We build a probe that a space agency will send to an asteroid, and we need a folding sampling arm for it. The asteroid hardly pulls, so the probe cannot land. It drifts down, touches once and leaves. In that touch the arm must gather loose soil. It then sets its collector in the return capsule and lets go of it. Nobody can repair it out there. Nothing that goes into the capsule may carry glue, thread-locking compound or nylon, which would taint the sample. We mount the arm, power and control it, and test it hung from above.

| Need | Target or limit |
|---|---|
| Yearly volume | 1 |
| Mass | 30 kg at most |
| Reach, first axis to ground | 3 m at least |
| Folded length | 2.2 m at most |
| Swinging arm above the mounting panel | 250 mm at least |
| Unfolding | 90 s at most |
| Touch | 1,300 kg probe at 0.1 m/s, slopes to 12° |
| Force on the ground | 90 N at most |
| Contact | 3 s at least |
| Sample | 60 g at least, grains of 0.05 to 20 mm; carries up to 2 kg |
| Attempts | 3 |
| Capsule | room 350 mm across, 130 mm deep; twelve latches with round noses, 5.5 mm across, for a 290 mm rim |
| Mounting panel | four M6 on 164 x 88 mm; two 6 mm dowels 164 mm apart |
| Launch | 15 g; five M6 hold-down bolts, two for the arm, three for the collector |
| Electrical | 28 V; three 44-pin D-sub plugs, one round size 15 plug for any firing lines |
| Environment | vacuum, dust, -60 to 60 °C |
| Cost, parts and machining | 600,000 euros at most |

# The design

**Stopping 1,300 kg gently**

1. *A constant-force slide.* The probe brings 1,300 × 0.1² / 2 = 6.5 J. A constant 66 N stops it in 98 mm and sends it off after 2 × 1,300 × 0.1 / 66 = 3.9 s. I give the slide 150 mm. A coil spring that ends at 90 N needs 144 mm and starts with no grip on the ground. Motors under force control would have to react in time; a spring needs no signal.

2. *Square tube in square tube.* The section stops rotation without a key. The acetal bushes are at least 809 mm apart. With friction counted in, a 12° slope puts 16 N sideways on the tilt joint, so the bushes carry 24 and 8 N. At a friction of 0.3 that adds 10 N, and the ground feels 77 N. At -60 °C the mouth bush shrinks 0.31 mm more than the aluminium tube, out of 0.4 mm of play, so one side is left open to let it spread.

**Soil without a foothold**

3. *Gas instead of a scoop.* A scoop needs a sideways push, and the probe has nothing to push against. Nitrogen leaves a 0.5 mm slit round a 210 mm mouth, carries soil up past a polyester flap, and escapes through a screen with 0.04 mm cloth. I estimate 0.8 kPa inside; on the 210 mm mouth that lifts 28 N, and with jet and flap about 49, or 59 from a bottle at 60 °C, against the spring's 66.

4. *One bottle per attempt.* One large bottle needs a valve that closes again and then stays tight. Three bottles each have a one-shot valve. Each holds 0.21 litre at 200 bar, about 48 g. An 0.8 mm orifice passes 23 g/s at first, so about 85% leaves during the contact. The open 4 mm line would pass 25 times as much and blow the head off the ground.

**Folding flat, then reaching the capsule**

5. *Three parallel hinges.* A telescopic boom reaches the ground but cannot turn back to the capsule. The links are 1,520 and 1,620 mm. The forearm runs 270 mm above the upper arm: head and upper tube need 155 + 25 = 180 mm to pass, and the rest is for harness and drives.

6. *One drive design, used twice.* The cost aim decides this: shoulder and elbow share every made piece of the drive, round catalogue gears and bearings.

| | Shoulder, elbow | Wrist |
|---|---|---|
| Touch on a 12° slope | 16 N × 3.21 m = 51 N m; 27 | 1 N m |
| A 66 N push, badly placed | square on the sole, wrist 35° aside, before the slide gives: 66 × 3.14 × sin 35° = 119 N m | sole's edge on a stone, head tilted onto its stop: 66 × 0.183 = 12 N m |
| Gears, rated and peak | 67 and 155 N m | 7.8 and 22 N m |
| Motor, at two thirds efficiency | 0.07 × 4,000 × 2/3 = 187 N m | 0.015 × 2,500 × 2/3 = 25 N m |

   Out of plane, the slope and the forearm's height put about 78 N m on the shoulder's bearing pair. Their centres are 67 mm apart: 1.2 kN each. Housing, spindle and spacers are titanium, which grows with heat nearly as the bearings do.

7. *Upper arm of titanium tube, 50 x 1.5 mm.* A stalled motor gives 187 N m / 2,370 mm³ = 79 MPa at the screw holes, and at most three times that, 237, at their edges; grade 2 yields at 275. An aluminium tube of this size would bend half as far again under the same load. Carbon tube would be lighter, but a mandrel and lay-up trials for one arm would eat into the cost aim.

**A head that settles, holds and lets go**

8. *Tilt joint.* A cross between two yokes gives 15° each way on two axes. Preloaded springs centre it with 0.4 to 0.7 N m, so the ground turns the head easily.

9. *Release.* A heated shape-memory sleeve breaks one notched M5 bolt at 10 kN, and a pyrotechnic cutter parts the gas line. A motorised latch would add a mechanism in the dust. The top plate has twelve notches for the capsule's latches.

10. *Launch.* The head weighs about 2.8 kg. At 15 g, 175 mm from the wrist, it makes 72 N m against a peak of 22. So three lugs take the head's hold-down bolts. Two steel cones, on forearm and elbow block, take the other two.

**Cables and gas across moving joints**

11. Harness clamps stand at each end of the loops at shoulder, elbow and slide. The harness arches over the shoulder, bows at the elbow and winds once round the inner tube, which gives the slide its slack. The hose coils over the wrist. Firing lines have their own shielded cable and round connector.

**Making one arm**

- No tooling pays at one a year: pieces are turned, milled, laser-cut or bent from stock.
- Drive pieces: turned, with both bearing seats in one chucking. Pilots between the gears are turned to their measured mates with 0.01 mm of play.
- Forearm: drawn square tube. The outer bore stays as drawn and the bushes are fitted to it. Outside, 60 x 5 is milled to 55 mm, leaving full-wall seats for screws.
- Fittings, manifold: milled. Hard stops, forearm root, wrist link and tilt joint: aluminium 7075.
- Bottles: barrel and turned domes of Ti-6Al-4V, butt-welded. The wall sees 150 MPa at 20 °C and about 180 at 60 °C. Grade 2 yields at 275 and would leave a factor of 1.5, too little beside the people who fill and test the arm. This alloy yields at about 830 and leaves more than 4 with the same wall.
- Gas lines: bent 6 x 1 mm stainless tube.
- Bought: gearmotors, strain wave sets, bearings, potentiometers, seals, slide spring, valves, sensors, release devices, connectors.

**Assembly and service**

1. Build each drive; read the runout of the gear's seat before the gear goes in.
2. Bond and dowel the upper arm, which keeps its hinge axes parallel.
3. Load the inner tube with spring, anchor and buffer; slide on the outer tube; put in the two stop bolts.
4. Join the arm from the pedestal outward, as far as the forearm.
5. Weld, fit and test the gas cluster; clamp it on. Add the wrist; build the head and pin it on.
6. Lay the harness; plug the initiators last.

A drive's motor comes off while its gear case stays set. Six screws and one union open the head.

**Check against the brief**

- Volume of 1: met; no dedicated tooling.
- Mass: I allowed 23 kg; the pieces add up to about 26. Under 30, to be weighed.
- Reach of 3 m: met, 3,350 mm, and 3,200 with the slide pushed in.
- Folded length of 2.2 m: met, about 1.9 m with the head turned across.
- Height of 250 mm over the panel: met, 284 mm at the elbow motor's plug; its lead bows slightly lower.
- Unfolding in 90 s: met, 180° / 2.4°/s = 75 s.
- Touch: met by calculation, 98 of 150 mm; tilt 15° for slopes of 12°.
- Force: 77 N by calculation once the slide moves. The first knock, from about 9 kg of forearm and head at 0.1 m/s, adds 0.1 × √(9 × stiffness): more than the 13 N left under 90 on ground firmer than 1.9 N/mm. The head needs a softer mount, unless you exempt so short a peak; then it is to be tested. Contact of 3 s: met by calculation, 3.7 s with friction.
- Sample of 60 g: to be tested. Grains of 0.05 to 20 mm: met, 25 mm over the throat's edge and 0.04 mm cloth. 2 kg: not shown; at 1.5 g/cm³ it fills 1.33 of about 1.44 litres, and looser soil needs a deeper head; to be tested.
- Three attempts: met, a bottle and valve for each.
- Capsule: met, 311 of 350 mm across the lugs, 107 of 130 mm deep with the cut line; rim 290 mm.
- Panel, hold-downs, 28 V and plugs: met, four M6 on 164 x 88 mm, two 6 mm dowels 164 mm apart, five M6 hold-downs, three 44-pin D-subs, one round size 15.
- 15 g, vacuum, dust and temperature: to be tested. First the squeeze on the gear teeth must be worked out: at -60 °C the aluminium gear case shrinks about 0.08 mm more than the steel ring in it, and the two are drawn with no play between them.
- Clean sample: met; no glue, compound or nylon beyond the wrist drive.
- Cost: not costed. Shared drives, catalogue gears and stock tube serve it.

Still open: there is no brake, only the motors' detent at rest; I need the loads of your manoeuvres to check it. The bottles' butt weld needs its own trial before any bottle is made. A motor stalled at full current puts an estimated 430 MPa in the hard stop, which yields near 500, to be tested. It also exceeds the gears' peak, so your drivers must hold moves to half current. Acetal must pass an outgassing test. One bolt releases the head, with two heaters but no second bolt: will you fly that, or must I add a second release? On earth the head sags onto its stop, so tilt tests need it hung.

design.py (build123d, millimetres) builds the pieces and their assembly, and ends with product, the parts list, where each made piece names the folder of its shop programs. Its other words: bodies: what moves as one, the first standing still; joins: how the copies of a body hold; joints: a tree, each at 0 in the pose drawn; stops: copies that meet at the end of a range; couples: gears, screws, belts and cables; springs: their two ends; cables: drawn only; order: each copy with the way it comes from, and how far; show: about six seconds of the product at work; stands: false if it is held, hung or bolted down; mounted: what a wall, door or bench holds; window: a spring in windows of both bodies; yearly: how many are made in a year; spec: the ratings, loads, sizes and flows of such a product; drives: what moves each axis; tools: tool points with their payload. Part 1 of 5:

FILE: design.py
"""Three geared hinges in one plane, a sprung slide, three gas bottles and a collecting head on a tilt joint."""
import math
from functools import cache
from types import SimpleNamespace as Sizes

from build123d import *


# ---------------------------------------------------------------- skeleton
UPPER_ARM, FOREARM, FOREARM_RISE = 1520, 1620, 270  # axis to axis; the forearm folds over the upper arm
SHOULDER_Z = 190  # underside of the shoulder's gear case
TILT_X, HEAD_X, HEAD_DEPTH = 72, 68, 70  # wrist to tilt joint, on to the top plate, on to the sole
WRIST_POSE, TILT = 35, 15
SHOULDER_RANGE, ELBOW_RANGE, WRIST_SWING, STROKE = (-90, 125), (-10, 180), 107.5, 150

# ---------------------------------------------------------------- fits and screws
EDGE, LEAD_IN = 0.3, 0.6  # broken edges; mouths of bores
PILOT_PLAY, GLUE_PLAY, PRESS, SLIP, BEARING_FIT = 0.05, 0.1, 0.02, 0.02, 0.01  # on the diameter
SPIGOT_PLAY, TUBE_PLAY = 0.1, 0.3  # large spigots that centre no gear; what meets a tube as drawn
GEAR_PLAY = 0.01  # each pilot between the splines of a strain wave set is turned to its measured mate: three in a row leave them 0.015 off centre at most
CLAMP_GAP = 0.5  # a ring that clamps bearings stays this far off its seat: more than their widths can be short
# The retainers' screws pull across that gap: the M4 are drawn to 0.6 N m and the M2.5 to 0.25, crosswise
SQUEEZE = 0.25  # how far a seal's lips are drawn into what they press on
PITCH = {2: 0.4, 2.5: 0.45, 3: 0.5, 4: 0.7, 5: 0.8, 6: 1}
CLEAR = {2: 2.4, 2.5: 2.9, 3: 3.4, 4: 4.5, 5: 5.5, 6: 6.6}
CAP_HEAD = {2: (3.8, 1.5), 2.5: (4.5, 2), 3: (5.5, 2.5), 4: (7, 3), 5: (8.5, 4), 6: (10, 5)}  # ISO 4762: across, key
BUTTON_HEAD = {2.5: (4.7, 1.5, 1.5), 4: (7.6, 2.2, 2.5)}  # ISO 7380: across, high, key
SUNK_HEAD, SUNK_BELOW = 6.72, 0.2  # ISO 10642 M3, and how far it lies under the face
NUT = (8, 4.7)  # ISO 4032 M5: across flats, high
DRILL_POINT = 118
DOWEL, PIN_SOCKET, ROUND_PLUG_L = 4, (4, 3), 8  # dowels that clock a joint; the keyed socket of a small plug: across, deep; a bayonet plug's backshell
# Screws are high-strength stainless (A286), set with thread-locking compound; pressed pins are set with retaining compound.
# Beyond the wrist drive there is no compound, glue or nylon: the screws have self-locking threads and go in dry.

# ---------------------------------------------------------------- hinge drives: z = 0 under the gear case, the output on top
# Screw circles are (thread, length, count, circle, first angle). All inside sizes
BIG = Sizes(
    can=110, top=150, flange=118, flange_h=11, case_h=28, out_z=162,
    cavity=88, spigot_bore=84, ledge=72, ledge_z=60, pot_z=44, pot_h=10,
    bore=80, od=100, width=10, low_z=70, ball=5.5, balls=24, inner_abut=86, outer_abut=94,  # angular contact bearings 71816
    hollow=67, nose=40, ring_bore=62, ring_h=6, retainer_h=4, seal=94, dowel=4,
    gear_z=20, gear_od=85, gear_w=10, gear_pd=63.5, cup_l=21.8, gear_hole=4.5, boss=40, boss_bore=20, boss_hole=4.5, washer_h=2,  # strain wave set, size 25
    hub=25.1, hub_l=15.2, hub_set=4, shaft=11, key=4, end_washer=14, ratio=160, rated=67, peak=155, speed=2.4,
    mount_h=4, mount_pilot=76, waist=28, mount_bore=21, motor_z=-86, foot=46, foot_h=14,
    journal=15, journal_od=24, journal_w=5, collar=17, shank=8, socket=16,  # bearing 6802
    motor=32, motor_l=80, motor_torque=0.07, motor_flange=3, motor_pilot=22, motor_shaft=6, motor_shaft_l=16, set_l=5,
    retainer_screws=(4, 10, 8, 110, 0), ring_screws=(3, 12, 6, 73, 0), pot_screws=(3, 16, 3, 80, 30), cup_screws=(4, 16, 8, 30, 0), cup_pins=(4, 12, 4, 30, 22.5), gear_screws=(4, 16, 12, 75, 0),
    lock_screws=(3, 30, 2, 98, 60), case_pin=(4, 12, 1, 98, 150),  # they keep the gear case on the housing when the motor is off
    case_screws=(5, 40, 6, 98, 15), deck_screws=(5, 20, 6, 98, 45), motor_screws=(3, 8, 4, 39, 45), out_screws=(5, 20, 6, 76, 30), end_screw=(3, 8))
SMALL = Sizes(
    can=66, top=72, flange=68, flange_h=9, case_h=19, out_z=80,
    cavity=52, spigot_bore=48, ledge=40, ledge_z=43, pot_z=33, pot_h=7,
    bore=40, od=52, width=7, low_z=48, ball=3.2, balls=18, inner_abut=44, outer_abut=48.5,  # angular contact bearings 71808
    hollow=26, nose=24, ring_bore=26, ring_h=3.5, retainer_h=3, seal=50, dowel=3,
    gear_z=13, gear_od=50, gear_w=6, gear_pd=35.56, cup_l=18.5, gear_hole=3.5, boss=23, boss_bore=11, boss_hole=3.5, washer_h=1.5,  # strain wave set, size 14
    hub=14.6, hub_l=10, hub_set=3, shaft=6, key=0, end_washer=8, ratio=100, rated=7.8, peak=22, speed=6,
    mount_h=3, mount_pilot=38, waist=20, mount_bore=14, motor_z=-27, foot=34, foot_h=12,
    journal=8, journal_od=16, journal_w=5, collar=10, shank=7, socket=12,  # bearing 688
    motor=22, motor_l=52, motor_torque=0.015, motor_flange=2, motor_pilot=15, motor_shaft=4, motor_shaft_l=12, set_l=4,
    retainer_screws=(2.5, 8, 6, 60, 0), ring_screws=(2.5, 8, 4, 33, 0), pot_screws=(2, 10, 3, 45, 30), cup_screws=(3, 10, 6, 17, 0), cup_pins=(3, 8, 3, 17, 30), gear_screws=(3, 12, 6, 44, 0),
    lock_screws=(2.5, 20, 2, 59, 22.5), case_pin=(3, 8, 1, 59, 112.5),
    case_screws=(3, 30, 4, 59, 0), deck_screws=(3, 20, 4, 59, 45), motor_screws=(2, 6, 4, 28, 45), out_screws=(3, 14, 4, 35, 45), end_screw=(2, 5))
GEARBOX = 25  # planetary stages on each stepper
SPIGOT, RECESS, END_GAP, FLAT, END_WASHER_H, KEY_L, KEYWAY, HUB_KEYWAY = 2, 3, 0.3, 0.5, 1, 12, 2.5, 1.8
CASE_SLOT_ROOM = 1.5  # the gear case's dowel lies in a radial slot, this much longer than itself: it clocks the case, and leaves the centring to the spigot
NOSE_FLAT, LEAD_HOLE, LEAD_PLUG, LONG_LEAD_PLUG = 1, 6, 11, 21  # the flat that clocks the potentiometer's rotor; the way for its plug, and the plugs' lengths
SIDE_SCREWS_Z, PAD_Z, PAD_W, PAD_T = (41, 57), (35, 63), 14, 5.5  # the lead clamp and the stop's foot sit on flats of the housing
STOP_REACH, STOP_HEAD, STOP_TOP, STOP_FOOT_Z, STOP_BRACE, STOP_BEAM = 104, 24, 185, 94, 16, 7  # the link's side meets its head, a few degrees past the upper end of the range
STOP_FOOT_T, STOP_FOOT_SCREW, STOP_NECK, STOP_SEAT = 14, (4, 20), 6, 2.5  # a stalled motor twists the brace, so the foot is as thick as it is wide
OVERRUN, EAR_R, EAR_W, EAR_PIN = 3, 64, 15, (8, 16)  # a dowel in an ear of the link meets its beam past the lower end
WRIST_OVERRUN, WRIST_STOP_R, WRIST_STOP = 2, 41, (6, 30)  # two dowels in the wrist's deck meet the link's leg
SHOULDER_TURN, ELBOW_TURN, WRIST_TURN = 160, 210, 132  # how each drive is clocked on its deck

# ---------------------------------------------------------------- shoulder and upper arm
RING, RING_POCKET, SHOULDER_DECK, ELBOW_DECK, WRIST_DECK, WRIST_DECK_D = 130, 114, 12, 8, 10, 73
# The shoulder bracket is a pedestal. It stands on a flat panel of the spacecraft at z = 0, square to the hinge axes: in any pose, all that moves stays 250 mm above the panel
PEDESTAL_W, PEDESTAL_X, PEDESTAL_RAIL, PEDESTAL_WEB, PEDESTAL_RIB, PEDESTAL_WINDOW, MILLED_CORNER = 130, (64, 71, 94), 32, 3, 6, 80, 9.5  # x: inside a leg, outside at the top, at the foot
FOOT_T, FOOT_BOLTS = 10, (82, 44)  # four M6, and two dowels of 6 between them
SHELF_W, SHELF_X, SHELF_Z, SHELF_T, MAST_TOP, MAST_SCREWS_Y, MAST_SCREWS_Z, BASE_POST_Z = 70, -180, -46, 6, 62, 24, (-6, -24), 52  # the connectors' shelf, and the mast over it that clamps the harness
CONNECTOR_X, CONNECTORS_Y = -113, (22, 0, -22)  # bundles A and B, and the branch
CONNECTOR, CONNECTOR_SHELL, CONNECTOR_SCREWS, CONNECTOR_FLANGE, CONNECTOR_H = (53, 12.5), (39, 8.4), 47, 2, 26  # D-sub, shell size B
BACKSHELL, BACKSHELL_NECK = 16, 6  # its neck grips a bundle
FIRING_X, FIRING_FLANGE, FIRING_SHELL, FIRING_SCREWS = -161, 31, (22, 15), 24.6  # MIL-DTL-38999 series I, shell size 15: round, so that no other plug goes on the firing lines
JACKPOST = (5, 6, 8)  # across flats, high, stud: the spacecraft's plugs are screwed to these
ROOT_DISC, ROOT_FLOOR, ROOT_WALL, ARM_ROOT_X, ARM_ROOT_RISE, ARM_ROOT_H, ARM_POST_X = 96, 10, 4, 114, 33, 63, 104
TUBE, TUBE_WALL, SLEEVE_L, SLEEVE_SPIGOT, SLEEVE_BORE, SLEEVE_BORE_L, TUBE_SCREW_X = 50, 1.5, 79, 70, 44, 12, 50
PLUG, PLUG_L, PLUG_BORE, PLUG_SCREW_X, BLOCK_W, PLUG_PIN, TUBE_PIN, TUBE_PIN_X = 47, 45, 42, 24, 64, 10, 6, 25
VENT, VENT_X = 3, 63  # the tube's air leaves through its ends during launch
BLOCK_X, BLOCK_H, BLOCK_STEP_X, ELBOW_RISE, RING_H, BLOCK_POCKET, BLOCK_POCKET_Y = -118, 96, -66, 69, 44, (40, 30, 38), -10
BLOCK_COVER, BLOCK_COVER_SCREWS = (48, 62, 1.5), (20, 27)
BONDING_SCREWS = ((-85, -44), (-26, -38))  # on the block's near face and on its back: they earth the thermal blankets
CONE_H, CONE_WALL, CONE_MOUTH, CONE_RIM, CONE_SCREWS = 38, 1.5, 48, 2, (3, 8, 3, 122, 0)
BOX_TURN, BOX_R, BOX, BOX_H, BOX_WALL, BOX_SCREWS, BOX_HOLE, TERMINALS = -55, 66, 44, 19, 2, 16, 7, (16, 18, 12)
ELBOW_POST_TURN = -93  # the harness's post, on a flat beside the box

# ---------------------------------------------------------------- forearm: x from the elbow's axis, y and z from the tubes' axis
INNER_STOCK, INNER_R, INNER_WALL, SKIM, OUTER, OUTER_R, OUTER_WALL = 45, 5, 2, 0.3, 55, 4, 2.5  # the inner tube's faces are skimmed; the outer tube's bore stays as drawn, and the bushes are fitted to it
OUTER_STOCK, SEAT_CORNER, POST_SEAT_W = 60, 2, 36  # the outer tube is milled from 60 x 5; where fittings are screwed on, seats of the full wall are left
WALL_SCREW, WALL_FOOT = 2.5, 3.3  # under this foot a screw of 8 holds by 4.7 in a seat, and ends short of the bore
CHEEK_W, CHEEK_T, CHEEK_TOP, CHEEK_X, ROOT_BLOCK_X, INNER_X = 60, 6, 28, (-30, 18), 62, 98
SQUARE_PLUG_L, PLUG_CORNER, PLUG_WALL, SQUARE_SCREWS_X = 48, 3, 6, (17, 31)
CARRIER_PLUG_L, CARRIER_L, CARRIER_WINDOW, CARRIER_SCREWS, TIP_BUSH_L, BUSH_CORNER = 50, 47, (36, 32), ((-38, -12), (-38, 4)), 24, 3.5
DRUM, DRUM_W, DRUM_X, DRUM_Y, AXLE, AXLE_L = 23, 31, 22, -9, 6, 45
STRIP_W, LEAF_T, LEAVES, COIL, STAND_OFF, SPRING_FORCE = 30, 0.25, 2, 27, 22.5, 66  # the strip runs free, as far from the axle as it lies by itself
ANCHOR_L, ANCHOR_H, STRIP_PLATE, STRIP_SCREWS = 44, 36, (16, 2), 16
ANCHOR_GAP, ANCHOR_HEEL, ANCHOR_HOLE = 0.75, 8, 6.2  # until it is bolted, the inner tube guides the anchor by its side and heel: its holes stay within 0.4 of their place
STOP_Y, STOP_BOLTS_APART, STOP_BOLT_THREAD, STOP_SLOT = -4, 18, 9.5, 8  # two bolts through the outer tube hold the anchor, and run in slots of the inner tube; their nuts seat on the shoulders
BUFFER, BUFFER_L, BUFFER_STUD, BUFFER_GIVE = 25, 25, 10, 12  # one at each end of the stroke takes the spring's 10 J
MOUTH_X, MOUTH, MOUTH_FLANGE, MOUTH_L, MOUTH_SCREW_X, SLIDE_PLAY = 470, 61, 12, 28, 8, 0.4
MOUTH_GAP = 7  # the bush is open on the far side, so that it can't shrink onto the tube in the cold
TAPES_X, TAPE_W, TAPE_T = (500, 585, 736, 886), 24, 0.2
TAPE_STRIP, TAPE_STRIP_AT = (34, 8), (1436, -5)
SWITCH_X, SWITCH, SWITCH_SCREWS = 563, (9, 36, 7.5), 26
MAGNET, MAGNET_ASIDE = (6, 2), 8  # under one end of the reed, which opens in the first 10 mm of stroke
# For launch the folded arm lies with two cones in cups of the spacecraft, and the head with three lugs on cones in the spacecraft's launch container, so that wrist gear and tilt stops carry none of its mass.
# Five M6 bolts of the spacecraft draw them in
RESTRAINT_X, RESTRAINT, RESTRAINT_FOOT, RESTRAINT_WINDOW, CONE_X = 1398, (96, 24, 26), 76, (26, 14), 12
RESTRAINT_EYE, RESTRAINT_EYES_X = 6, 31
RESTRAINT_FLANGE, RESTRAINT_SCREWS_X, RESTRAINT_SCREWS_Y = 46, (-40, -14, 14, 40), 18
CONE_PIN, CONE_SHANK, HOLD_DOWN, ELBOW_CONE_Z = (20, 10, 10), (10, 8), (6, 10), -22  # the second cone is on the elbow block's far side
BULKHEAD_X, WRIST_OUT_Z = (-45, -36), 50  # from the wrist's axis

# ---------------------------------------------------------------- gas
BOTTLE, BOTTLE_WALL, BOTTLE_R, BARREL_X, BARREL_L, GAS_BAR = 48, 3, 61, 1025, 112, 200  # 0.2 litres of nitrogen each
DOME_LAND, DOME_L, NECK, PORT = 6, 40, 16, 10  # ports M10 x 1
FRAME_X, FRAME_T, FRAME_CORE, LOBE, SADDLE_X, SADDLE, ARM_END = 930, 12, 40, 16, 1104, 46, 40
CAP_GAP, CAP_T, CAP_SCREWS, CAP_TONGUE = 0.5, 8, 66, 50  # the screws are drawn to 1.2 N m
STRAP_T, STRAP_BEND, STRAP_SCREWS, STRAP_SPAN, STRAP_PULL = 0.8, 1, 63, 74, 0.3
FILL_L, STUD_L, VALVE_L, VALVE_BODY, RAM_X, RAM, RAM_STROKE, INITIATOR_Y = 95, 9, 63, 22, 38, 8, 6, 46
VALVE_HEATER = (8, 17)  # from the valve's seat, long
LINE, LINE_BORE, LINE_BEND, SOCKET = 6, 4, 12, 5  # tube 6 x 1; weld sockets in the manifold
UNION, UNION_NUT, UNION_BODY, FEED_UNION_L, ELBOW_UNION_L = 12, (12, 10), 9, 27, 17  # compression unions: how deep the tube goes in; the nut across flats and long
ORIFICE = 0.8  # one at each inlet of the manifold: 23 g/s at most, and nine tenths of a bottle are spent in 5 s
MANIFOLD_X, MANIFOLD_L, MANIFOLD_Y, MANIFOLD_Z, GALLERY, PLUG_THREAD = 1254, 20, (-53, 23), (-12, 8), 5, 6
TOP_PORT, NEAR_PORT, FEED_PORT, GAUGE_PORT, NEAR_LINE_X, TOP_LINE_X = -42, -24, 12, -8, 1294, 1310
BRACKET_FOOT, BRACKET_Y, BRACKET_SCREWS, MANIFOLD_SCREWS_X, MANIFOLD_SCREWS_Y = 38, -4, 29, 4, (-19, 8)
FEED_Y, FEED_Z, FEED_JOG, FEED_CLAMP_X, HOSE_END_L = 36, 8, ((1316, -61), (1350, -40), (1400, 8)), 1490, 16
FEED_RISE_X, FEED_TOP, FEED_TOP_Z = 1515, ((1552, 66), (1558, 30)), 84
HOSE, HOSE_COIL_R, HOSE_CLAMP_X = 8, 55, 52  # the hose coils over the wrist and is clamped on the link
PIPE_CLAMP, PIPE_SCREWS, NIP, HOSE_CAP_H = (12, 22), 15, 0.1, 7  # split clamps with a screw on each side; each half is short by the nip, so that it squeezes
HOSE_SADDLE, HOSE_SADDLE_SCREWS = (22, 27), (6.5, 11.5)  # two screws keep it from swivelling

# ---------------------------------------------------------------- wrist link and tilt joint
LINK_DISC, LINK_T, LINK_W, LEG_X = 48, 8, 26, (36, 46)
CROSS, CROSS_L, FORK, FORK_T, PIVOT_BUSH = 31.6, 40, 17, 4.5, (8, 4, 12)  # bush: across, long, flange
PIVOT, PIVOT_L, PIVOT_IN, PIVOT_THREAD = 6, 10, 4, (5, 6)  # shoulder screws, their shoulders sunk in the cross
STOP_PIN, STOP_PIN_R, TILT_STOP, PULL_THREAD = (6, 16), 13.4, 13, (4, 6)  # a dowel meets the wall of a hole at 15 degrees
# On each axis the two legs of a preloaded coil grip a dowel of the cross and one of the fork: 0.4 N m from the first degree either way, 0.7 at the stop
TILT_PIN_R, TILT_PIN_L, PIN_ROOM, POST_R, POST_L, POST_IN = 15, 24, 12.5, 31, 14, 4
SPRING_WIRE, SPRING_R, SPRING_TURNS, SPRING_PITCH, SPRING_KNEE, SPRING_LEG, SPRING_PRELOAD = 2, 7.25, 2.75, 2.1, 4, 34, 22
ARBOR, ARBOR_L, ARBOR_FLANGE = 11, 10, (17, 1.5)
# The breaker grows 0.75 mm; the bolt parts in its notch, at the top plate's back, after 0.4 mm and at 10 kN
YOKE_W, YOKE_X, BREAKER, RELEASE_BOLT, NOTCH, RELEASE_WASHER = 22, (62, 68), (16, 27), (5, 50), 3.2, (10, 1)
CATCHER_X, CATCHER_BORE, CATCHER_SCREWS_X, NUT_WINDOW, NUT_FLOOR = 25, 16.5, (40, 52), (11, 8.4), -4.8
BOLT_CAP, BOLT_CAP_H, BOLT_CAP_FLANGE, BOLT_CAP_ROOM, BOLT_CAP_SCREWS = 18, 20, (36, 3), (10.5, 10), (3, 8, 3, 27, 60)
BREAKER_ROOM, PLUG_SLOT = 1.5, (10, 7)  # behind the breaker, and round its plug: both travel freely for twice its growth
CUTTER_X, CUTTER_Z, CUTTER_T, CUTTER_H, CUTTER_SCREWS, CARTRIDGE_L = (20, 44), -7, 16, 36, ((25, 6), (39, 6)), 11
ANVIL_SCREWS = (8, 9)  # four M4 stand evenly round the blade and tie cutter to anvil: 1.6 kN each of the cut's 6.3. The two M3 only carry the unit
CUTTER_GRIP, STUB_ROOM = 9, 11  # on the arm's side of the blade the halves grip the line; on the head's side they clear its crushed stub, 9.4 wide
HEAD_LINE_X, HEAD_LINE_Y, HEAD_LINE_Z, HEAD_INLET, STANDPIPE = (4, 56), -30, (-12, -112), (-2, -48), 8

# ---------------------------------------------------------------- head: z from the back of the top plate toward the ground
SOLE, TOP_PLATE, SCREEN, MOUTH_D = 305, 290, 275, 210
RIM_H, PLATE_H, PLATE_FLOOR, HUB, HUB_H, RIBS, RIB_W, POCKET_R, POCKET_CORNER, RIM_NOTCH = 8, 11, 2.5, 50, 4, 12, 4, (32, 130), 6, 7
THROAT_Z, THROAT_WALL, FLOOR_Z, FLANGE_Z, SOLE_Z = 36, 2, 60, 62, 65
CHANNEL, CHANNEL_H, NOZZLE = 250, 3.5, 0.5
PLENUM, PLENUM_Z, PLENUM_ROOF, SOLE_PILOT = 244, 53, 5, 1  # a ring groove that spreads the gas evenly to the nozzle slit
CLOSURE_SCREWS, POST_SCREWS, POST = (2.5, 8, 35, 293, 0), (3, 20, 6, 260, 30), 8
PADS, PAD, PAD_CIRCLE, PAD_DEPTH, PAD_STUD = 24, 17.5, 270, 1, (3, 3.5)
DEFLECTOR, DEFLECTOR_SPIGOT, DEFLECTOR_TIP, DEFLECTOR_TIP_Z, DEFLECTOR_WALL, DEFLECTOR_FLOOR, FLARE = 140, 116, 20, 62, 2, 6, 164
FLAP, FLAP_T, FLAP_SLITS, FLAP_SLIT_W, FLAP_ROOT = 220, 0.125, 16, 1, 146  # two films, each over the slits of the other
FLAP_SCREWS, FLAP_PIN, FLAP_FLANGE = (2.5, 8, 4, 126, 0), (3, 8, 1, 126, 45), 3.5  # deflector, films and ring are pinned and screwed into one cartridge
DEFLECTOR_SCREW = (4, 40)  # it pulls on the middle of the top plate, through the bolt cap, so it is no thicker than the ribs bear
FLARE_GROOVE = (6, 1)  # wide, deep: it centres the cartridge in the top plate
# Through windows and cloth 11,900 mm2 are open: the full flow leaves at 0.8 kPa, and lifts the head with 49 N, jet and flap included, against the slide's 66
SCREEN_T, SCREEN_SLOTS, SCREEN_SLOT, SCREEN_ROWS_Z = 0.5, 108, (7, 15), (19.5, 35.5, 51.5)
MESH_T = 0.2  # the wire cloth behind the windows keeps grains over 0.04 mm
LUG, LUG_R, LUG_SCREWS, WITNESS, WITNESS_R = (20, 32, 12), 145, (140, 11), (14, 24), 116
LUG_TURNS, LUG_SEAT, LUG_HEADS = (0, 180, 60), 12, 3.5  # the third lug is on the far side; each has a 90 degree seat and an M6 thread for the launch container
WITNESS_HOLDER, WITNESS_SCREWS = (16, 36, 1.5), 30
RIM_HOLDER, RIM_WITNESS, RIM_WITNESS_SCREWS = (11, 33, 1.5), (7, 18), (25, 26)  # one more lies on the flange, under two of the closure screws

# ---------------------------------------------------------------- harness
BUNDLE, BRANCH, LEAD, TIE_W, TIE_T, MOUNT_H = 13, 6, 4, 18, 0.8, 3
BRANCH_OUT, BRANCH_RISE = 7.7, 4.4  # a thin cable lies in the groove between the bundles: its middle, and how far it stands over them
PAIR = BUNDLE / 2 + 0.2  # from the harness's middle to each bundle's
MOUNTS_X, SADDLES_X = (673, 827), (400, 600, 800, 993)
CLAMP, CLAMP_SCREWS, POST_H, POST_SCREWS_APART, POSTS = (16, 44, 20), 35, 17, 16, ((557, 0), (1345, 5))  # the harness's clamps and their posts; the bundles are built up with silicone tape, which the clamps squeeze
ROOT_POST_AT, ROOT_POST_TURN, TRUNK_TIE_X = (54, 10), 40, 1465

# ---------------------------------------------------------------- worked out
ARM_Z = SHOULDER_Z + BIG.out_z + ARM_ROOT_RISE
FOREARM_Z = ARM_Z + FOREARM_RISE
ELBOW_Z = ARM_Z + ELBOW_RISE + BIG.mount_h
ROOT_DROP = FOREARM_Z - ELBOW_Z - BIG.out_z
WRIST_DECK_Z = WRIST_OUT_Z - SMALL.out_z - SMALL.mount_h
TUBE_X = ARM_ROOT_X + SLEEVE_L
TUBE_L = UPPER_ARM + BLOCK_X - SLEEVE_L - TUBE_X
OUTER_X, OUTER_END_X, OUTER_BORE = MOUTH_X + MOUTH_FLANGE, FOREARM + BULKHEAD_X[0], OUTER - 2 * OUTER_WALL
INNER, INNER_BORE = INNER_STOCK - 2 * SKIM, INNER_STOCK - 2 * INNER_WALL
TIP_X = OUTER_END_X - SQUARE_PLUG_L - BUFFER_L - STROKE - CARRIER_L  # as long as the stroke allows: the bushes are 810 apart
ANCHOR_X = TIP_X - CARRIER_PLUG_L - BUFFER_L - ANCHOR_L / 2
STRIP_Y, STRIP_T = DRUM_Y + STAND_OFF, LEAVES * LEAF_T
VALVE_X = BARREL_X + BARREL_L + DOME_L
OUTLET_X, PORT_X = VALVE_X + VALVE_L - UNION, MANIFOLD_X + MANIFOLD_L - SOCKET
PEDESTAL_H, SEAT_H, BLOCK_MIDDLE = SHOULDER_Z - BIG.mount_h, (OUTER_STOCK - OUTER) / 2, (BLOCK_X + BLOCK_STEP_X) / 2
FORK_OUT, SCREEN_BORE = FORK + FORK_T, SCREEN + 2 * MESH_T
ARBOR_Z = CROSS / 2 - PIVOT_IN + PIVOT_L
NEAR_LINE = [(OUTLET_X, -BOTTLE_R, 0), (NEAR_LINE_X, -BOTTLE_R, 0), (NEAR_LINE_X, NEAR_PORT, -BOTTLE_R), (PORT_X, NEAR_PORT, -BOTTLE_R)]
TOP_LINE = [(OUTLET_X, 0, BOTTLE_R), (TOP_LINE_X, 0, BOTTLE_R), (TOP_LINE_X, TOP_PORT, BOTTLE_R), (TOP_LINE_X, TOP_PORT, -BOTTLE_R), (PORT_X, TOP_PORT, -BOTTLE_R)]
FEED_LINE = [(MANIFOLD_X + MANIFOLD_L + FEED_UNION_L - UNION, FEED_PORT, -BOTTLE_R), *[(x, y, z) for (x, z), y in zip(FEED_JOG, (FEED_PORT, FEED_Y, FEED_Y))],
             (FEED_RISE_X, FEED_Y, FEED_Z), *[(x, y, FEED_TOP_Z) for x, y in FEED_TOP]]
HEAD_LINE = [(HEAD_LINE_X[0], *HEAD_INLET), (HEAD_LINE_X[0], HEAD_LINE_Y, HEAD_INLET[1]), *[(x, HEAD_LINE_Y, HEAD_LINE_Z[0]) for x in HEAD_LINE_X],
             (HEAD_LINE_X[1], HEAD_LINE_Y, HEAD_LINE_Z[1] + ELBOW_UNION_L - UNION)]
NIPPLE_L = MANIFOLD_X + SOCKET - OUTLET_X
UP, DOWN, AHEAD, BACK, FAR, NEAR = (0, 0, 1), (0, 0, -1), (1, 0, 0), (-1, 0, 0), (0, 1, 0), (0, -1, 0)
STANDING, HANGING = (Align.CENTER, Align.CENTER, Align.MIN), (Align.CENTER, Align.CENTER, Align.MAX)


# ================================================================ sketches and holes
def outline(corners, plane=Plane.XY):
    """A sketch through corners (u, v). A third number rounds the corner to that radius; a negative one chamfers it."""
    points, runs = [Vector(*c[:2]) for c in corners], []
    for k, (p, corner) in enumerate(zip(points, corners)):
        a, b = (points[k - 1] - p).normalized(), (points[(k + 1) % len(points)] - p).normalized()
        r, half = corner[2] if len(corner) > 2 else 0, math.radians(a.get_angle(b)) / 2
        if r > 0:
            runs.append([p + a * (r / math.tan(half)), p + (a + b).normalized() * (r / math.sin(half) - r), p + b * (r / math.tan(half))])
        else:
            runs.append([p - a * r, p - b * r] if r else [p])
    edges = []
    for run, after in zip(runs, runs[1:] + runs[:1]):
        if len(run) > 1:
            edges.append(Edge.make_three_point_arc(*run) if len(run) == 3 else Edge.make_line(*run))
        if (run[-1] - after[0]).length > 1e-6:
            edges.append(Edge.make_line(run[-1], after[0]))
    return plane * Face(Wire(edges))


def section(*corners, edge=EDGE):
    """Half the section of a round piece through corners (diameter, z), its square outside corners broken."""
    points = [(d / 2, z, *rest) for d, z, *rest in corners]
    around = list(zip(points[-1:] + points[:-1], points, points[1:] + points[:1]))
    sense = sum(p[0] * b[1] - b[0] * p[1] for _, p, b in around)
    broken = []
    for a, p, b in around:
        u, v = (p[0] - a[0], p[1] - a[1]), (b[0] - p[0], b[1] - p[1])
        square = abs(u[0] * v[0] + u[1] * v[1]) < 1e-6 and (u[0] * v[1] - u[1] * v[0]) * sense > 0
        broken.append((*p, -edge) if len(p) == 2 and p[0] and square else p)
    return outline(broken, Plane.XZ)


def ring(bore, outside, z0, z1, edge=EDGE):
    return section((bore, z0), (outside, z0), (outside, z1), (bore, z1), edge=edge)


def nosed(d, x, half):
    """A sketch: a disc at the origin that runs out along tangents into a square end at x."""
    way, turn = math.copysign(1, x), math.atan2(half, abs(x)) + math.acos(d / 2 / math.hypot(x, half))
    u, v = way * d / 2 * math.cos(turn), d / 2 * math.sin(turn)
    corners = [(u, -way * v), (x, -way * half), (x, way * half), (u, way * v)]
    return Face(Wire([*(Edge.make_line(a, b) for a, b in zip(corners, corners[1:])), Edge.make_three_point_arc(corners[-1], (-way * d / 2, 0), corners[0])]))


def facing(at, way, x=None):
    """A place whose z points along way."""
    return Location(Plane(origin=at, z_dir=way, x_dir=x))


def spot(frame, *at):
    return tuple((frame * Pos(*at)).position)


def aim(frame, way):
    return tuple(Vector(spot(frame, *way)) - frame.position)


ALONG = facing((0, 0, 0), AHEAD, DOWN)  # lays a round piece along the arm


def circle_of(screws, z, way=UP):
    _, _, count, across, first = screws
    return [Rot(0, 0, first + 360 * k / count) * facing((across / 2, 0, z), way, AHEAD) for k in range(count)]


def sink(places, *corners):
    """Takes a round hollow, given as (diameter, depth), out of the piece at each place."""
    hollow = Solid.revolve(outline([(0, 0), *[(d / 2, -depth) for d, depth in corners]], Plane.XZ), 360, Axis.Z)
    add([hollow.moved(place) for place in places], mode=Mode.SUBTRACT)


def point(d):
    return d / 2 / math.tan(math.radians(DRILL_POINT / 2))


def drilled(places, d, depth, blind=False):
    sink(places, (d, 0), (d, depth), (0, depth + blind * point(d)))


def bored(places, d, depth, blind=False):
    """A fitting hole with a lead-in."""
    lead = LEAD_IN if d > 10 else EDGE
    sink(places, (d + 2 * lead, 0), (d, lead), (d, depth), (0, depth + blind * point(d)))


def tapped(places, d, engaged):
    """A blind thread with two pitches to spare, and two more of core hole."""
    core, thread = d - PITCH[d], engaged + 2 * PITCH[d]
    sink(places, (d, 0), (d, thread), (core, thread), (core, thread + 2 * PITCH[d]), (0, thread + 2 * PITCH[d] + point(core)))


def countersunk(places, depth):
    mouth = SUNK_HEAD + 2 * SUNK_BELOW
    sink(places, (mouth, 0), (CLEAR[3], (mouth - CLEAR[3]) / 2), (CLEAR[3], depth), (0, depth))


def head_room(d):
    return CAP_HEAD[d][0] + 0.5


def counterbored(places, d, floor, depth):
    """For a cap screw whose head bears at the floor."""
    sink(places, (head_room(d), 0), (head_room(d), floor), (CLEAR[d], floor), (CLEAR[d], depth), (0, depth))


def four(x, y, z=0):
    return [Pos(a * x, b * y, z) for a in (-1, 1) for b in (-1, 1)]


def hexagon(flats, z):
    return Plane.XY.offset(z) * Face(Wire.make_polygon([Vector(flats / math.sqrt(3), 0).rotate(Axis.Z, 60 * k) for k in range(6)]))


def rounded_box(w, h, r, plane=Plane.XY):
    return outline([(-w / 2, -h / 2, r), (w / 2, -h / 2, r), (w / 2, h / 2, r), (-w / 2, h / 2, r)], plane)


def square_plug(bore, x, length):
    """The plug for a square tube, from x along the arm, with a lead-in."""
    size, way = bore - TUBE_PLAY, math.copysign(1, length)
    plug = Solid.extrude(rounded_box(size, size, PLUG_CORNER, Plane.YZ.offset(x)), (length, 0, 0))
    add(plug.chamfer(LEAD_IN, None, plug.faces().sort_by(Axis((0, 0, 0), (way, 0, 0)))[-1].edges()))


def both_sides(xs, half, z=0):
    return [facing((x, side * half, z), (0, side, 0)) for side in (-1, 1) for x in xs]


# ================================================================ hinge drive, made pieces
def side_screws(turn, out=0):
    return [Rot(0, 0, turn) * facing((BIG.can / 2 - FLAT + out, 0, z), AHEAD) for z in SIDE_SCREWS_Z]


def lead_way(s, r):
    return facing((0, r, s.pot_z + s.pot_h / 2), FAR)


def lock_seat(s):
    """How deep the heads of the gear case's own screws lie."""
    return s.lock_screws[0] + FLAT


def make_drive_housing(s=BIG):
    pot_top, top, bore = s.pot_z + s.pot_h, s.top - CLAMP_GAP, s.od + GEAR_PLAY
    with BuildPart() as housing:
        revolve(section((s.cavity, s.case_h), (s.can, s.case_h), (s.can, s.top - s.flange_h), (s.flange, s.top - s.flange_h), (s.flange, top), (bore, top, -LEAD_IN), (bore, s.low_z),
                        (s.outer_abut, s.low_z), (s.outer_abut, s.ledge_z), (s.ledge, s.ledge_z), (s.ledge, pot_top), (s.cavity, pot_top)), Axis.Z)
        tapped(circle_of(s.retainer_screws, top), s.retainer_screws[0], s.retainer_screws[1] - s.retainer_h)
        tapped(circle_of(s.case_screws, s.case_h, DOWN), s.case_screws[0], s.case_screws[1] - s.case_h - s.mount_h)
        tapped(circle_of(s.lock_screws, s.case_h, DOWN), s.lock_screws[0], s.lock_screws[1] - s.case_h + lock_seat(s))
        bored(circle_of(s.case_pin, s.case_h, DOWN), s.case_pin[0] - PRESS, s.case_pin[1] / 2 + 1, blind=True)
        drilled(circle_of(s.pot_screws, s.ledge_z), s.pot_screws[0], s.ledge_z - pot_top)
        if s is BIG:
            for turn, end, screw, engaged in ((0, STOP_FOOT_Z, STOP_FOOT_SCREW[0], STOP_FOOT_SCREW[1] - STOP_FOOT_T), (90, PAD_Z[1], 3, 10 - PAD_T)):  # flats for the stop and the lead clamp
                with Locations(Rot(0, 0, turn) * Pos(s.can / 2, 0, PAD_Z[0] - 1)):
                    Box(2 * FLAT, 2 * PAD_W, end - PAD_Z[0] + 2, align=STANDING, mode=Mode.SUBTRACT)
                tapped(side_screws(turn), screw, engaged)
        drilled([lead_way(s, s.can / 2)], LEAD_HOLE, (s.can - s.cavity) / 2 + 1)  # the potentiometer is plugged from outside
    return housing.part


def case_slot(s):
    """The gear case's slot for its dowel: its place, its sketch and its depth."""
    (d, long, *_), (place,) = s.case_pin, circle_of(s.case_pin, s.case_h)
    return place, rounded_box(d + CASE_SLOT_ROOM, d + PILOT_PLAY, (d + PILOT_PLAY) / 2), long / 2 + 1


def make_gear_case(s=BIG):
    cup, spigot, top = round(s.gear_pd + 2), s.cavity - GEAR_PLAY, s.case_h + SPIGOT
    pin, slot, slot_depth = case_slot(s)
    with BuildPart() as case:
        revolve(section((s.gear_od, 0, -LEAD_IN), (s.can, 0), (s.can, s.case_h), (spigot, s.case_h), (spigot, top), (s.spigot_bore, top), (s.spigot_bore, s.case_h),
                        (cup, s.case_h), (cup, s.gear_z), (s.gear_od, s.gear_z)), Axis.Z)
        drilled(circle_of(s.gear_screws, s.gear_z, DOWN), s.gear_screws[0], s.case_h - s.gear_z)
        drilled(circle_of(s.case_screws, 0, DOWN), CLEAR[s.case_screws[0]], s.case_h)
        tapped(circle_of(s.deck_screws, 0, DOWN), s.deck_screws[0], s.deck_screws[1] / 2 - 1)
        counterbored(circle_of(s.lock_screws, 0, DOWN), s.lock_screws[0], lock_seat(s), s.case_h)
        extrude(pin * slot, slot_depth, dir=DOWN, mode=Mode.SUBTRACT)
    return case.part


def make_spindle(s=BIG):
    cup, foot, high = s.gear_z + s.cup_l, s.low_z + CLAMP_GAP, s.top - RECESS
    pilot, step, seat, floor = s.boss_bore - GEAR_PLAY, s.ring_bore - PILOT_PLAY, s.bore + BEARING_FIT, s.low_z + s.ring_h
    with BuildPart() as spindle:
        revolve(section((0, cup - SPIGOT), (pilot, cup - SPIGOT), (pilot, cup), (s.nose, cup), (s.nose, s.low_z - SPIGOT), (step, s.low_z - SPIGOT), (step, foot), (seat, foot, -LEAD_IN),
                        (seat, high), (s.inner_abut, high), (s.inner_abut, s.out_z, -LEAD_IN), (s.hollow, s.out_z, -LEAD_IN), (s.hollow, floor), (0, floor)), Axis.Z)
        with Locations((0, s.nose / 2, cup)):
            Box(s.nose, 2 * NOSE_FLAT, s.pot_z + s.pot_h - cup, align=STANDING, mode=Mode.SUBTRACT)
        bored(circle_of(s.cup_pins, cup, DOWN), s.cup_pins[0] - PRESS, math.ceil(s.cup_pins[1] - boss_height(s)) + 1, blind=True)
        tapped(circle_of(s.cup_screws, cup, DOWN), s.cup_screws[0], math.ceil(s.cup_screws[1] - boss_height(s) - s.washer_h))
        tapped(circle_of(s.ring_screws, foot, DOWN), s.ring_screws[0], s.ring_screws[1] - s.ring_h)
        tapped(circle_of(s.out_screws, s.out_z), s.out_screws[0], 2 * s.out_screws[0])
        bored([Pos(-s.out_screws[3] / 2, 0, s.out_z)], s.dowel - PRESS, 2 * s.dowel + 1, blind=True)
    return spindle.part


def spacer_height(s):
    return s.top - RECESS - s.low_z - 2 * s.width


def make_outer_spacer(s=BIG):
    with BuildPart() as spacer:
        revolve(ring(s.outer_abut, s.od - GLUE_PLAY, 0, spacer_height(s)), Axis.Z)
    return spacer.part


def make_inner_spacer(s=BIG):
    with BuildPart() as spacer:  # ground as a pair with the outer one: the bearings are sold matched for their preload
        revolve(ring(s.bore + GLUE_PLAY, s.bore + 4, 0, spacer_height(s)), Axis.Z)
    return spacer.part


def make_clamp_ring(s=BIG):
    with BuildPart() as clamp:
        revolve(ring(s.ring_bore, s.inner_abut, 0, s.ring_h), Axis.Z)
        drilled(circle_of(s.ring_screws, s.ring_h), CLEAR[s.ring_screws[0]], s.ring_h)
    return clamp.part


def make_retainer(s=BIG):
    spigot, low, lip = s.od - SPIGOT_PLAY, -RECESS, s.inner_abut + 1.5
    with BuildPart() as retainer:
        revolve(section((s.outer_abut, low), (spigot, low), (spigot, 0), (s.flange, 0), (s.flange, s.retainer_h), (s.seal, s.retainer_h), (s.seal, FLAT), (lip, FLAT), (lip, -1), (s.outer_abut, -1)), Axis.Z)
        drilled(circle_of(s.retainer_screws, s.retainer_h), CLEAR[s.retainer_screws[0]], s.retainer_h)
    return retainer.part


def make_cup_washer(s=BIG):
    with BuildPart() as washer:
        Cylinder(s.boss / 2, s.washer_h, align=STANDING)
        Hole(s.boss_bore / 2)
        drilled(circle_of(s.cup_screws, s.washer_h), CLEAR[s.cup_screws[0]], s.washer_h)
    return washer.part


def make_motor_mount(s=BIG):
    up, down, seat = s.gear_od - GEAR_PLAY, s.mount_pilot - PILOT_PLAY, SPIGOT - s.journal_w
    under, foot_top, bore = -s.mount_h - SPIGOT, s.motor_z + s.foot_h, s.journal_od - BEARING_FIT
    with BuildPart() as mount:
        revolve(section((bore, SPIGOT), (up, SPIGOT), (up, 0), (s.can, 0), (s.can, -s.mount_h), (down, -s.mount_h), (down, under), (s.waist, under), (s.waist, foot_top, 0), (s.foot, foot_top, 0), (s.foot, s.motor_z),
                        (s.motor_pilot, s.motor_z), (s.motor_pilot, s.motor_z + SPIGOT + 1), (s.mount_bore, s.motor_z + SPIGOT + 1, 0), (s.mount_bore, seat), (bore, seat)), Axis.Z)
        drilled(circle_of(s.case_screws, 0) + circle_of(s.deck_screws, 0), CLEAR[s.case_screws[0]], s.mount_h)
        tapped(circle_of(s.motor_screws, s.motor_z, DOWN), s.motor_screws[0], s.motor_screws[1] - s.motor_flange)
        drilled([key_way(s)], 3, s.foot / 2 - s.socket / 2)
    return mount.part


def set_screw_z(s):
    return s.motor_z + s.motor_shaft_l / 2 + SPIGOT


def key_way(s):
    """A plugged hole to the set screw on the motor's shaft: the motor is changed without opening the drive."""
    return facing((s.foot / 2, 0, set_screw_z(s)), AHEAD)


def make_input_shaft(s=BIG):
    low, seat, hub, top = s.motor_z + SPIGOT + 1, SPIGOT - s.journal_w, s.gear_z - s.hub_l, s.gear_z - END_GAP
    socket, journal, shaft = low + s.motor_shaft_l, s.journal + BEARING_FIT / 2, s.shaft - PRESS
    with BuildPart() as part:
        revolve(section((0, low), (s.socket, low), (s.socket, socket, 0), (s.shank, socket), (s.shank, seat - 3), (s.collar, seat - 3, 0), (s.collar, seat), (journal, seat), (journal, hub), (shaft, hub), (shaft, top), (0, top)), Axis.Z)
        bored([facing((0, 0, low), DOWN)], s.motor_shaft, s.motor_shaft_l - 2, blind=True)
        drilled([facing((s.socket / 2, 0, set_screw_z(s)), AHEAD)], 3, s.socket / 2)
        tapped([Pos(0, 0, top)], s.end_screw[0], s.end_screw[1] - END_WASHER_H - END_GAP)
        if s.key:  # DIN 6885
            extrude(rounded_box(s.key, KEY_L, s.key / 2, Plane((0, s.shaft / 2 - KEYWAY, (hub + top) / 2), AHEAD, FAR)), s.key, dir=FAR, mode=Mode.SUBTRACT)
        else:  # a flat for the wave generator's set screw
            with Locations((0, -s.shaft / 2, hub + 0.4)):
                Box(s.shaft, 2 * EDGE, s.hub_set + 2 * EDGE, align=STANDING, mode=Mode.SUBTRACT)
    return part.part


def make_wrist_housing():
    return make_drive_housing(SMALL)


def make_wrist_gear_case():
    return make_gear_case(SMALL)


def make_wrist_spindle():
    return make_spindle(SMALL)


def make_wrist_outer_spacer():
    return make_outer_spacer(SMALL)


def make_wrist_inner_spacer():
    return make_inner_spacer(SMALL)


def make_wrist_clamp_ring():
    return make_clamp_ring(SMALL)


def make_wrist_retainer():
    return make_retainer(SMALL)


def make_wrist_cup_washer():
    return make_cup_washer(SMALL)


def make_wrist_motor_mount():
    return make_motor_mount(SMALL)


def make_wrist_input_shaft():
    return make_input_shaft(SMALL)


def make_lead_clamp():
    with BuildPart() as clamp:
        extrude(rounded_box(PAD_W, PAD_Z[1] - PAD_Z[0], 2), PAD_T)
        drilled([Pos(0, z - sum(PAD_Z) / 2, PAD_T) for z in SIDE_SCREWS_Z], CLEAR[3], PAD_T)
        drilled([Pos(0, 0, PAD_T)], LEAD_HOLE, PAD_T)
    return clamp.part


def make_hard_stop():
    face, beam, head = BIG.can / 2 - FLAT, BIG.top + BIG.retainer_h, STOP_REACH - STOP_HEAD
    knee, under = beam - STOP_BRACE, STOP_FOOT_Z - STOP_BRACE
    with BuildPart() as stop:
        extrude(outline([(face, PAD_Z[0]), (face + STOP_FOOT_T, PAD_Z[0], -1), (face + STOP_FOOT_T, under, 8), (STOP_REACH, knee, 8), (STOP_REACH, STOP_TOP, 2), (head, STOP_TOP, 2), (head, beam + STOP_BEAM, 3.5),
                         (BIG.seal / 2 + 1, beam + STOP_BEAM), (BIG.seal / 2 + 1, beam), (STOP_REACH - STOP_NECK, beam, 6), (face, STOP_FOOT_Z - 10)], Plane.XZ), PAD_W / 2, both=True)
        drilled(side_screws(0, STOP_FOOT_T), CLEAR[STOP_FOOT_SCREW[0]], STOP_FOOT_T)
        sink([Pos(BIG.retainer_screws[3] / 2, 0, beam + STOP_BEAM)], (8, 0), (8, STOP_BEAM - STOP_SEAT), (CLEAR[4], STOP_BEAM - STOP_SEAT), (CLEAR[4], STOP_BEAM), (0, STOP_BEAM))
        drilled([facing((STOP_REACH - STOP_HEAD / 2, -PAD_W / 2, STOP_TOP - STOP_HEAD / 2), NEAR)], STOP_HEAD / 2, PAD_W)
    return stop.part


# ================================================================ hinge drive, bought parts
@cache
def make_race(bore, outside, width, pitch, ball):
    with BuildPart() as race:
        revolve(ring(bore, outside, 0, width), Axis.Z)
        if ball:
            with Locations((0, 0, width / 2)):
                Torus(pitch / 2, 0.52 * ball, mode=Mode.SUBTRACT)
    return race.part


def make_inner_race(s):
    pitch = (s.bore + s.od) / 2
    return make_race(s.bore, pitch - 0.55 * s.ball, s.width, pitch, s.ball)


def make_outer_race(s):
    pitch = (s.bore + s.od) / 2
    return make_race(pitch + 0.55 * s.ball, s.od, s.width, pitch, s.ball)


def make_balls(s):
    pitch = (s.bore + s.od) / 2
    with BuildPart() as balls:
        revolve(ring(pitch - 0.3 * s.ball, pitch + 0.3 * s.ball, s.width / 2 - s.ball / 4, s.width / 2 + s.ball / 4, edge=0), Axis.Z)  # the cage
        with Locations((0, 0, s.width / 2)), PolarLocations(pitch / 2, s.balls, 180 / s.balls):
            Sphere(s.ball / 2)
    return balls.part


def make_input_race(s, outer):
    split = s.journal + 0.32 * (s.journal_od - s.journal)
    return make_race(*((split + 0.2, s.journal_od) if outer else (s.journal, split)), s.journal_w, 0, 0)


def make_circular_spline(s):
    with BuildPart() as spline:
        Cylinder(s.gear_od / 2, s.gear_w, align=STANDING)
        chamfer(spline.edges().filter_by(GeomType.CIRCLE), 0.01 * s.gear_od)
        Hole(0.501 * s.gear_pd)
        with PolarLocations(s.gear_screws[3] / 2, s.gear_screws[2]):
            Hole(s.gear_hole / 2)
    return spline.part


def boss_height(s):
    return 0.084 * s.gear_pd

def make_flexspline(s):
    r, t, low, b, high = 0.4965 * s.gear_pd, 0.012 * s.gear_pd, -s.cup_l, s.boss / 2, boss_height(s) - s.cup_l
    with BuildPart() as cup:
        revolve(outline([(0, low), (b, low), (b, low + t / 2), (r - 4 * t, low + t / 2), (r - t / 2, low + 4 * t), (r - t / 2, -t), (r, 0), (r, s.gear_w), (r - 1.5 * t, s.gear_w),
                         (r - 1.5 * t, low + 4.5 * t), (r - 4.5 * t, low + 1.5 * t), (b, low + 1.5 * t), (b, high), (0, high)], Plane.XZ), Axis.Z)
        Hole(s.boss_bore / 2)
        with PolarLocations(s.cup_screws[3] / 2, s.cup_screws[2]):
            Hole(s.boss_hole / 2)
        drilled([Rot(0, 180, 0) * p for p in circle_of(s.cup_pins, s.cup_l)], s.cup_pins[0] + SLIP, boss_height(s))
    return cup.part


def generator_sets(s, r):
    """The two set screws in the wave generator's hub."""
    return [facing(Vector(way) * r + (0, 0, (s.gear_w + s.hub_l) / 2), way) for way in (NEAR, AHEAD)]


def make_wave_generator(s):
    ball, mid = 0.07 * s.gear_pd, 0.41 * s.gear_pd
    with BuildPart() as plug:
        Cylinder(0.475 * s.gear_pd, s.gear_w - EDGE, align=STANDING)
        revolve(ring(2 * mid - 0.8 * ball, 2 * mid + 0.8 * ball, s.gear_w / 2, s.gear_w, edge=0), Axis.Z, mode=Mode.SUBTRACT)  # between the races of its bearing
        with Locations((0, 0, s.gear_w / 2)), PolarLocations(mid, 23):
            Sphere(ball / 2)
        Cylinder(s.hub / 2, s.hub_l, align=STANDING)
        Hole(s.shaft / 2)
        if s.key:
            with Locations((0, s.shaft / 2, 0)):
                Box(s.key, 2 * HUB_KEYWAY, s.hub_l, align=STANDING, mode=Mode.SUBTRACT)
        drilled(generator_sets(s, s.hub / 2), s.hub_set, s.hub / 2)
    return plug.part


def make_pot_stator(s):
    with BuildPart() as stator:
        revolve(ring(s.nose + 10, s.cavity - SPIGOT_PLAY, 0, s.pot_h), Axis.Z)
        drilled(circle_of(s.pot_screws, s.pot_h), CLEAR[s.pot_screws[0]], s.pot_h)
        drilled([Pos(0, 0, -s.pot_z) * lead_way(s, s.cavity / 2)], *PIN_SOCKET)
    return stator.part


def make_pot_rotor(s):
    with BuildPart() as rotor:
        with BuildSketch() as bore:
            Circle((s.nose + PILOT_PLAY) / 2)
            with Locations((0, (s.nose + PILOT_PLAY) / 2)):
                Rectangle(s.nose, 2 * NOSE_FLAT, mode=Mode.SUBTRACT)
        revolve(ring(0, s.nose + 9.8, 0, s.pot_h), Axis.Z)
        extrude(bore.sketch, s.pot_h, mode=Mode.SUBTRACT)
    return rotor.part


def make_seal(s):
    high = s.retainer_h - FLAT
    with BuildPart() as seal:
        revolve(ring(s.inner_abut - 2 * SQUEEZE, s.seal + 2 * SQUEEZE, 0, high), Axis.Z)
        revolve(ring(s.inner_abut + 1, s.seal - 1, 1, high, edge=0), Axis.Z, mode=Mode.SUBTRACT)  # the spring's groove
    return seal.part


def make_motor_case(s):
    pilot, joint, tail, room = s.motor_pilot - PILOT_PLAY, -0.5 * s.motor_l, 6 - s.motor_l, 0.6 * s.motor
    with BuildPart() as case:
        revolve(section((s.motor_shaft + 0.1, SPIGOT), (pilot, SPIGOT), (pilot, 0), (s.foot, 0), (s.foot, -s.motor_flange), (s.motor, -s.motor_flange), (s.motor, joint + 1), (s.motor - 2, joint + 1), (s.motor - 2, joint),
                        (s.motor, joint), (s.motor, tail, -2), (s.motor / 2, tail), (s.motor / 2, -s.motor_l), (0, -s.motor_l), (0, tail + 4), (room, tail + 4), (room, -6), (s.motor_shaft + 0.1, -6)), Axis.Z)
        drilled(circle_of(s.motor_screws, 0), CLEAR[s.motor_screws[0]], s.motor_flange)
    return case.part


def make_motor_rotor(s):
    low, joint, d = 10.1 - s.motor_l, -0.5 * s.motor_l, 0.6 * s.motor - 0.2
    with BuildPart() as rotor:
        revolve(section((0, low), (d, low), (d, joint), (s.motor_shaft, joint), (s.motor_shaft, joint + 6), (0, joint + 6)), Axis.Z)
    return rotor.part


def make_motor_output(s):
    low, d = 6.1 - 0.5 * s.motor_l, 0.6 * s.motor - 0.2
    with BuildPart() as carrier:
        revolve(section((0, low), (d, low), (d, -6.1), (s.motor_shaft, -6.1), (s.motor_shaft, s.motor_shaft_l), (0, s.motor_shaft_l)), Axis.Z)
        with Locations((s.motor_shaft / 2, 0, SPIGOT + 2)):
            Box(2 * FLAT, s.motor_shaft, s.motor_shaft_l, align=STANDING, mode=Mode.SUBTRACT)
    return carrier.part


def make_heater(d, length):
    with BuildPart() as heater:
        revolve(ring(d, d + 0.6, 0, length, edge=0), Axis.Z)
    return heater.part


def make_round_plug(d):
    """A keyed bayonet plug for a shell of this diameter."""
    with BuildPart() as plug:
        revolve(section((0, -ROUND_PLUG_L), (d - 4, -ROUND_PLUG_L), (d + 3, -2), (d + 3, 4), (d, 4), (d, 0), (0, 0)), Axis.Z)
    return plug.part


def make_lead_plug(long):
    (nose, deep), barrel = PIN_SOCKET, LEAD_HOLE - 2 * GLUE_PLAY
    with BuildPart() as plug:
        revolve(section((0, -deep), (nose, -deep), (nose, 0), (barrel, 0), (barrel, long, -1), (0, long)), Axis.Z)
    return plug.part


def make_end_washer(s):
    with BuildPart() as washer:
        revolve(ring(CLEAR[s.end_screw[0]], s.end_washer, 0, END_WASHER_H, edge=0), Axis.Z)
    return washer.part


def make_key():
    with BuildPart() as key:
        extrude(rounded_box(KEY_L, BIG.key, BIG.key / 2), BIG.key)
        chamfer(key.edges().filter_by(Plane.XY), 0.2)
    return key.part


# ================================================================ standard parts
def make_screw(d, length):
    head, key = CAP_HEAD[d]
    with BuildPart() as screw:
        revolve(section((0, -length), (d, -length, -0.12 * d), (d, 0), (head, 0, 0), (head, d, -0.1 * d), (0, d)), Axis.Z)
        extrude(hexagon(key, d), -0.55 * d, mode=Mode.SUBTRACT)
    return screw.part


def make_button_screw(d, length):
    head, high, key = BUTTON_HEAD[d]
    with BuildPart() as screw:
        revolve(section((0, -length), (d, -length, -0.12 * d), (d, 0), (head, 0, 0), (head, 0.15 * high), (0.9 * head, 0.45 * high), (0.5 * head, high), (0, high)), Axis.Z)
        extrude(hexagon(key, high), -0.7 * high, mode=Mode.SUBTRACT)
    return screw.part


def make_sunk_screw(length):
    with BuildPart() as screw:
        revolve(section((0, -length), (3, -length), (3, (3 - SUNK_HEAD) / 2), (SUNK_HEAD, 0), (0, 0)), Axis.Z)
        extrude(hexagon(2, 0), -1.3, mode=Mode.SUBTRACT)
    return screw.part


def make_set_screw(d, length):
    with BuildPart() as screw:
        revolve(ring(0, d, -length, 0), Axis.Z)
        extrude(hexagon(0.45 * d, 0), -0.5 * d, mode=Mode.SUBTRACT)
    return screw.part


def make_pin(d, length):
    with BuildPart() as pin:
        revolve(ring(0, d, 0, length), Axis.Z)
    return pin.part


def make_nut(d, flats, high):
    with BuildPart() as nut:
        extrude(hexagon(flats, 0), high)
        Hole(d / 2)
    return nut.part


def make_washer(d, outside, high):
    with BuildPart() as washer:
        revolve(ring(d + 0.3, outside, 0, high, edge=0), Axis.Z)
    return washer.part


def make_shoulder_screw(long, thread=PIVOT_THREAD[1]):
    d, shoulder, top = PIVOT_THREAD[0], PIVOT - PRESS, long + 4.5
    with BuildPart() as screw:
        revolve(section((0, -thread), (d, -thread), (d, 0), (shoulder, 0, 0), (shoulder, long), (10, long), (10, top), (0, top)), Axis.Z)
        extrude(hexagon(3, top), -2.5, mode=Mode.SUBTRACT)
    return screw.part


# ================================================================ shoulder and upper arm
def deck_holes(s, turn, thick, z=0):
    """A drive's seat: pilot, screw holes, and room for the heads of the screws that close the drive."""
    on = Pos(0, 0, z) * Rot(0, 0, turn)
    bored([on], s.mount_pilot, thick)
    drilled([on * p for p in circle_of(s.deck_screws, 0)], CLEAR[s.deck_screws[0]], thick)
    drilled([on * p for p in circle_of(s.case_screws, 0)], CAP_HEAD[s.case_screws[0]][0] + 1, thick)


def output_holes(s, thick, z=0):
    """What sits on a spindle: a pilot, screw holes and a dowel hole."""
    revolve(ring(0, s.hollow - PILOT_PLAY, z - SPIGOT, z + 1, edge=0), Axis.Z)
    drilled(circle_of(s.out_screws, z + thick), CLEAR[s.out_screws[0]], thick)
    drilled([Pos(-s.out_screws[3] / 2, 0, z + thick)], s.dowel + 0.05, thick)


def ear_pin(turn, span):
    """Where the dowel sits on a link that meets the stop's beam, on a drive that is clocked by turn."""
    return Rot(0, 0, turn - span[0] + OVERRUN + math.degrees(math.asin((PAD_W + EAR_PIN[0]) / 2 / EAR_R))) * Pos(EAR_R, 0, 0)


def stop_ear(pin, z=0):
    """The ear on a link's floor, and the hole for its dowel."""
    with BuildSketch() as plan:
        Circle(ROOT_DISC / 2)
        SlotCenterPoint(pin.position / 2, pin.position, EAR_W)
        fillet([v for v in plan.vertices() if EAR_W < (Vector(v) - pin.position).length < 2 * EAR_W], 10)
    extrude(Pos(0, 0, z) * plan.sketch, ROOT_FLOOR, dir=UP)
    bored([Pos(0, 0, z) * pin * Rot(180, 0, 0)], EAR_PIN[0] - PRESS, ROOT_FLOOR)


def cone_seat(place):
    """The seat of a restraint cone, and behind it the thread for the spacecraft's hold-down bolt."""
    bored([place], CONE_SHANK[0], CONE_SHANK[1] + 1, blind=True)
    tapped([place * Pos(0, 0, -CONE_SHANK[1])], *HOLD_DOWN)


SHOULDER_EAR, ELBOW_EAR = ear_pin(SHOULDER_TURN, SHOULDER_RANGE), ear_pin(ELBOW_TURN, ELBOW_RANGE)
MAST_X = -PEDESTAL_X[1] - SHELF_T
MAST_BOLTS = [facing((MAST_X, side * MAST_SCREWS_Y, z), BACK) for z in MAST_SCREWS_Z for side in (-1, 1)]
CONNECTOR_SEATS, FIRING_SEAT = [Pos(CONNECTOR_X, y, SHELF_Z) for y in CONNECTORS_Y], Pos(FIRING_X, 0, SHELF_Z)
CONNECTOR_BOLTS = [seat * facing((side * CONNECTOR_SCREWS / 2, 0, 0), DOWN, FAR) for seat in CONNECTOR_SEATS for side in (-1, 1)]
FIRING_BOLTS = [FIRING_SEAT * p * facing((0, 0, 0), DOWN) for p in four(FIRING_SCREWS / 2, FIRING_SCREWS / 2)]
BASE_POST, ARM_POST = facing((MAST_X, 0, BASE_POST_Z), BACK, UP), Pos(ARM_POST_X, 0, ARM_ROOT_H)
POST_HOLES = [Pos(0, side * POST_SCREWS_APART / 2, 0) for side in (-1, 1)]
CLAMP_HOLES = [Pos(0, side * CLAMP_SCREWS / 2, 0) for side in (-1, 1)]
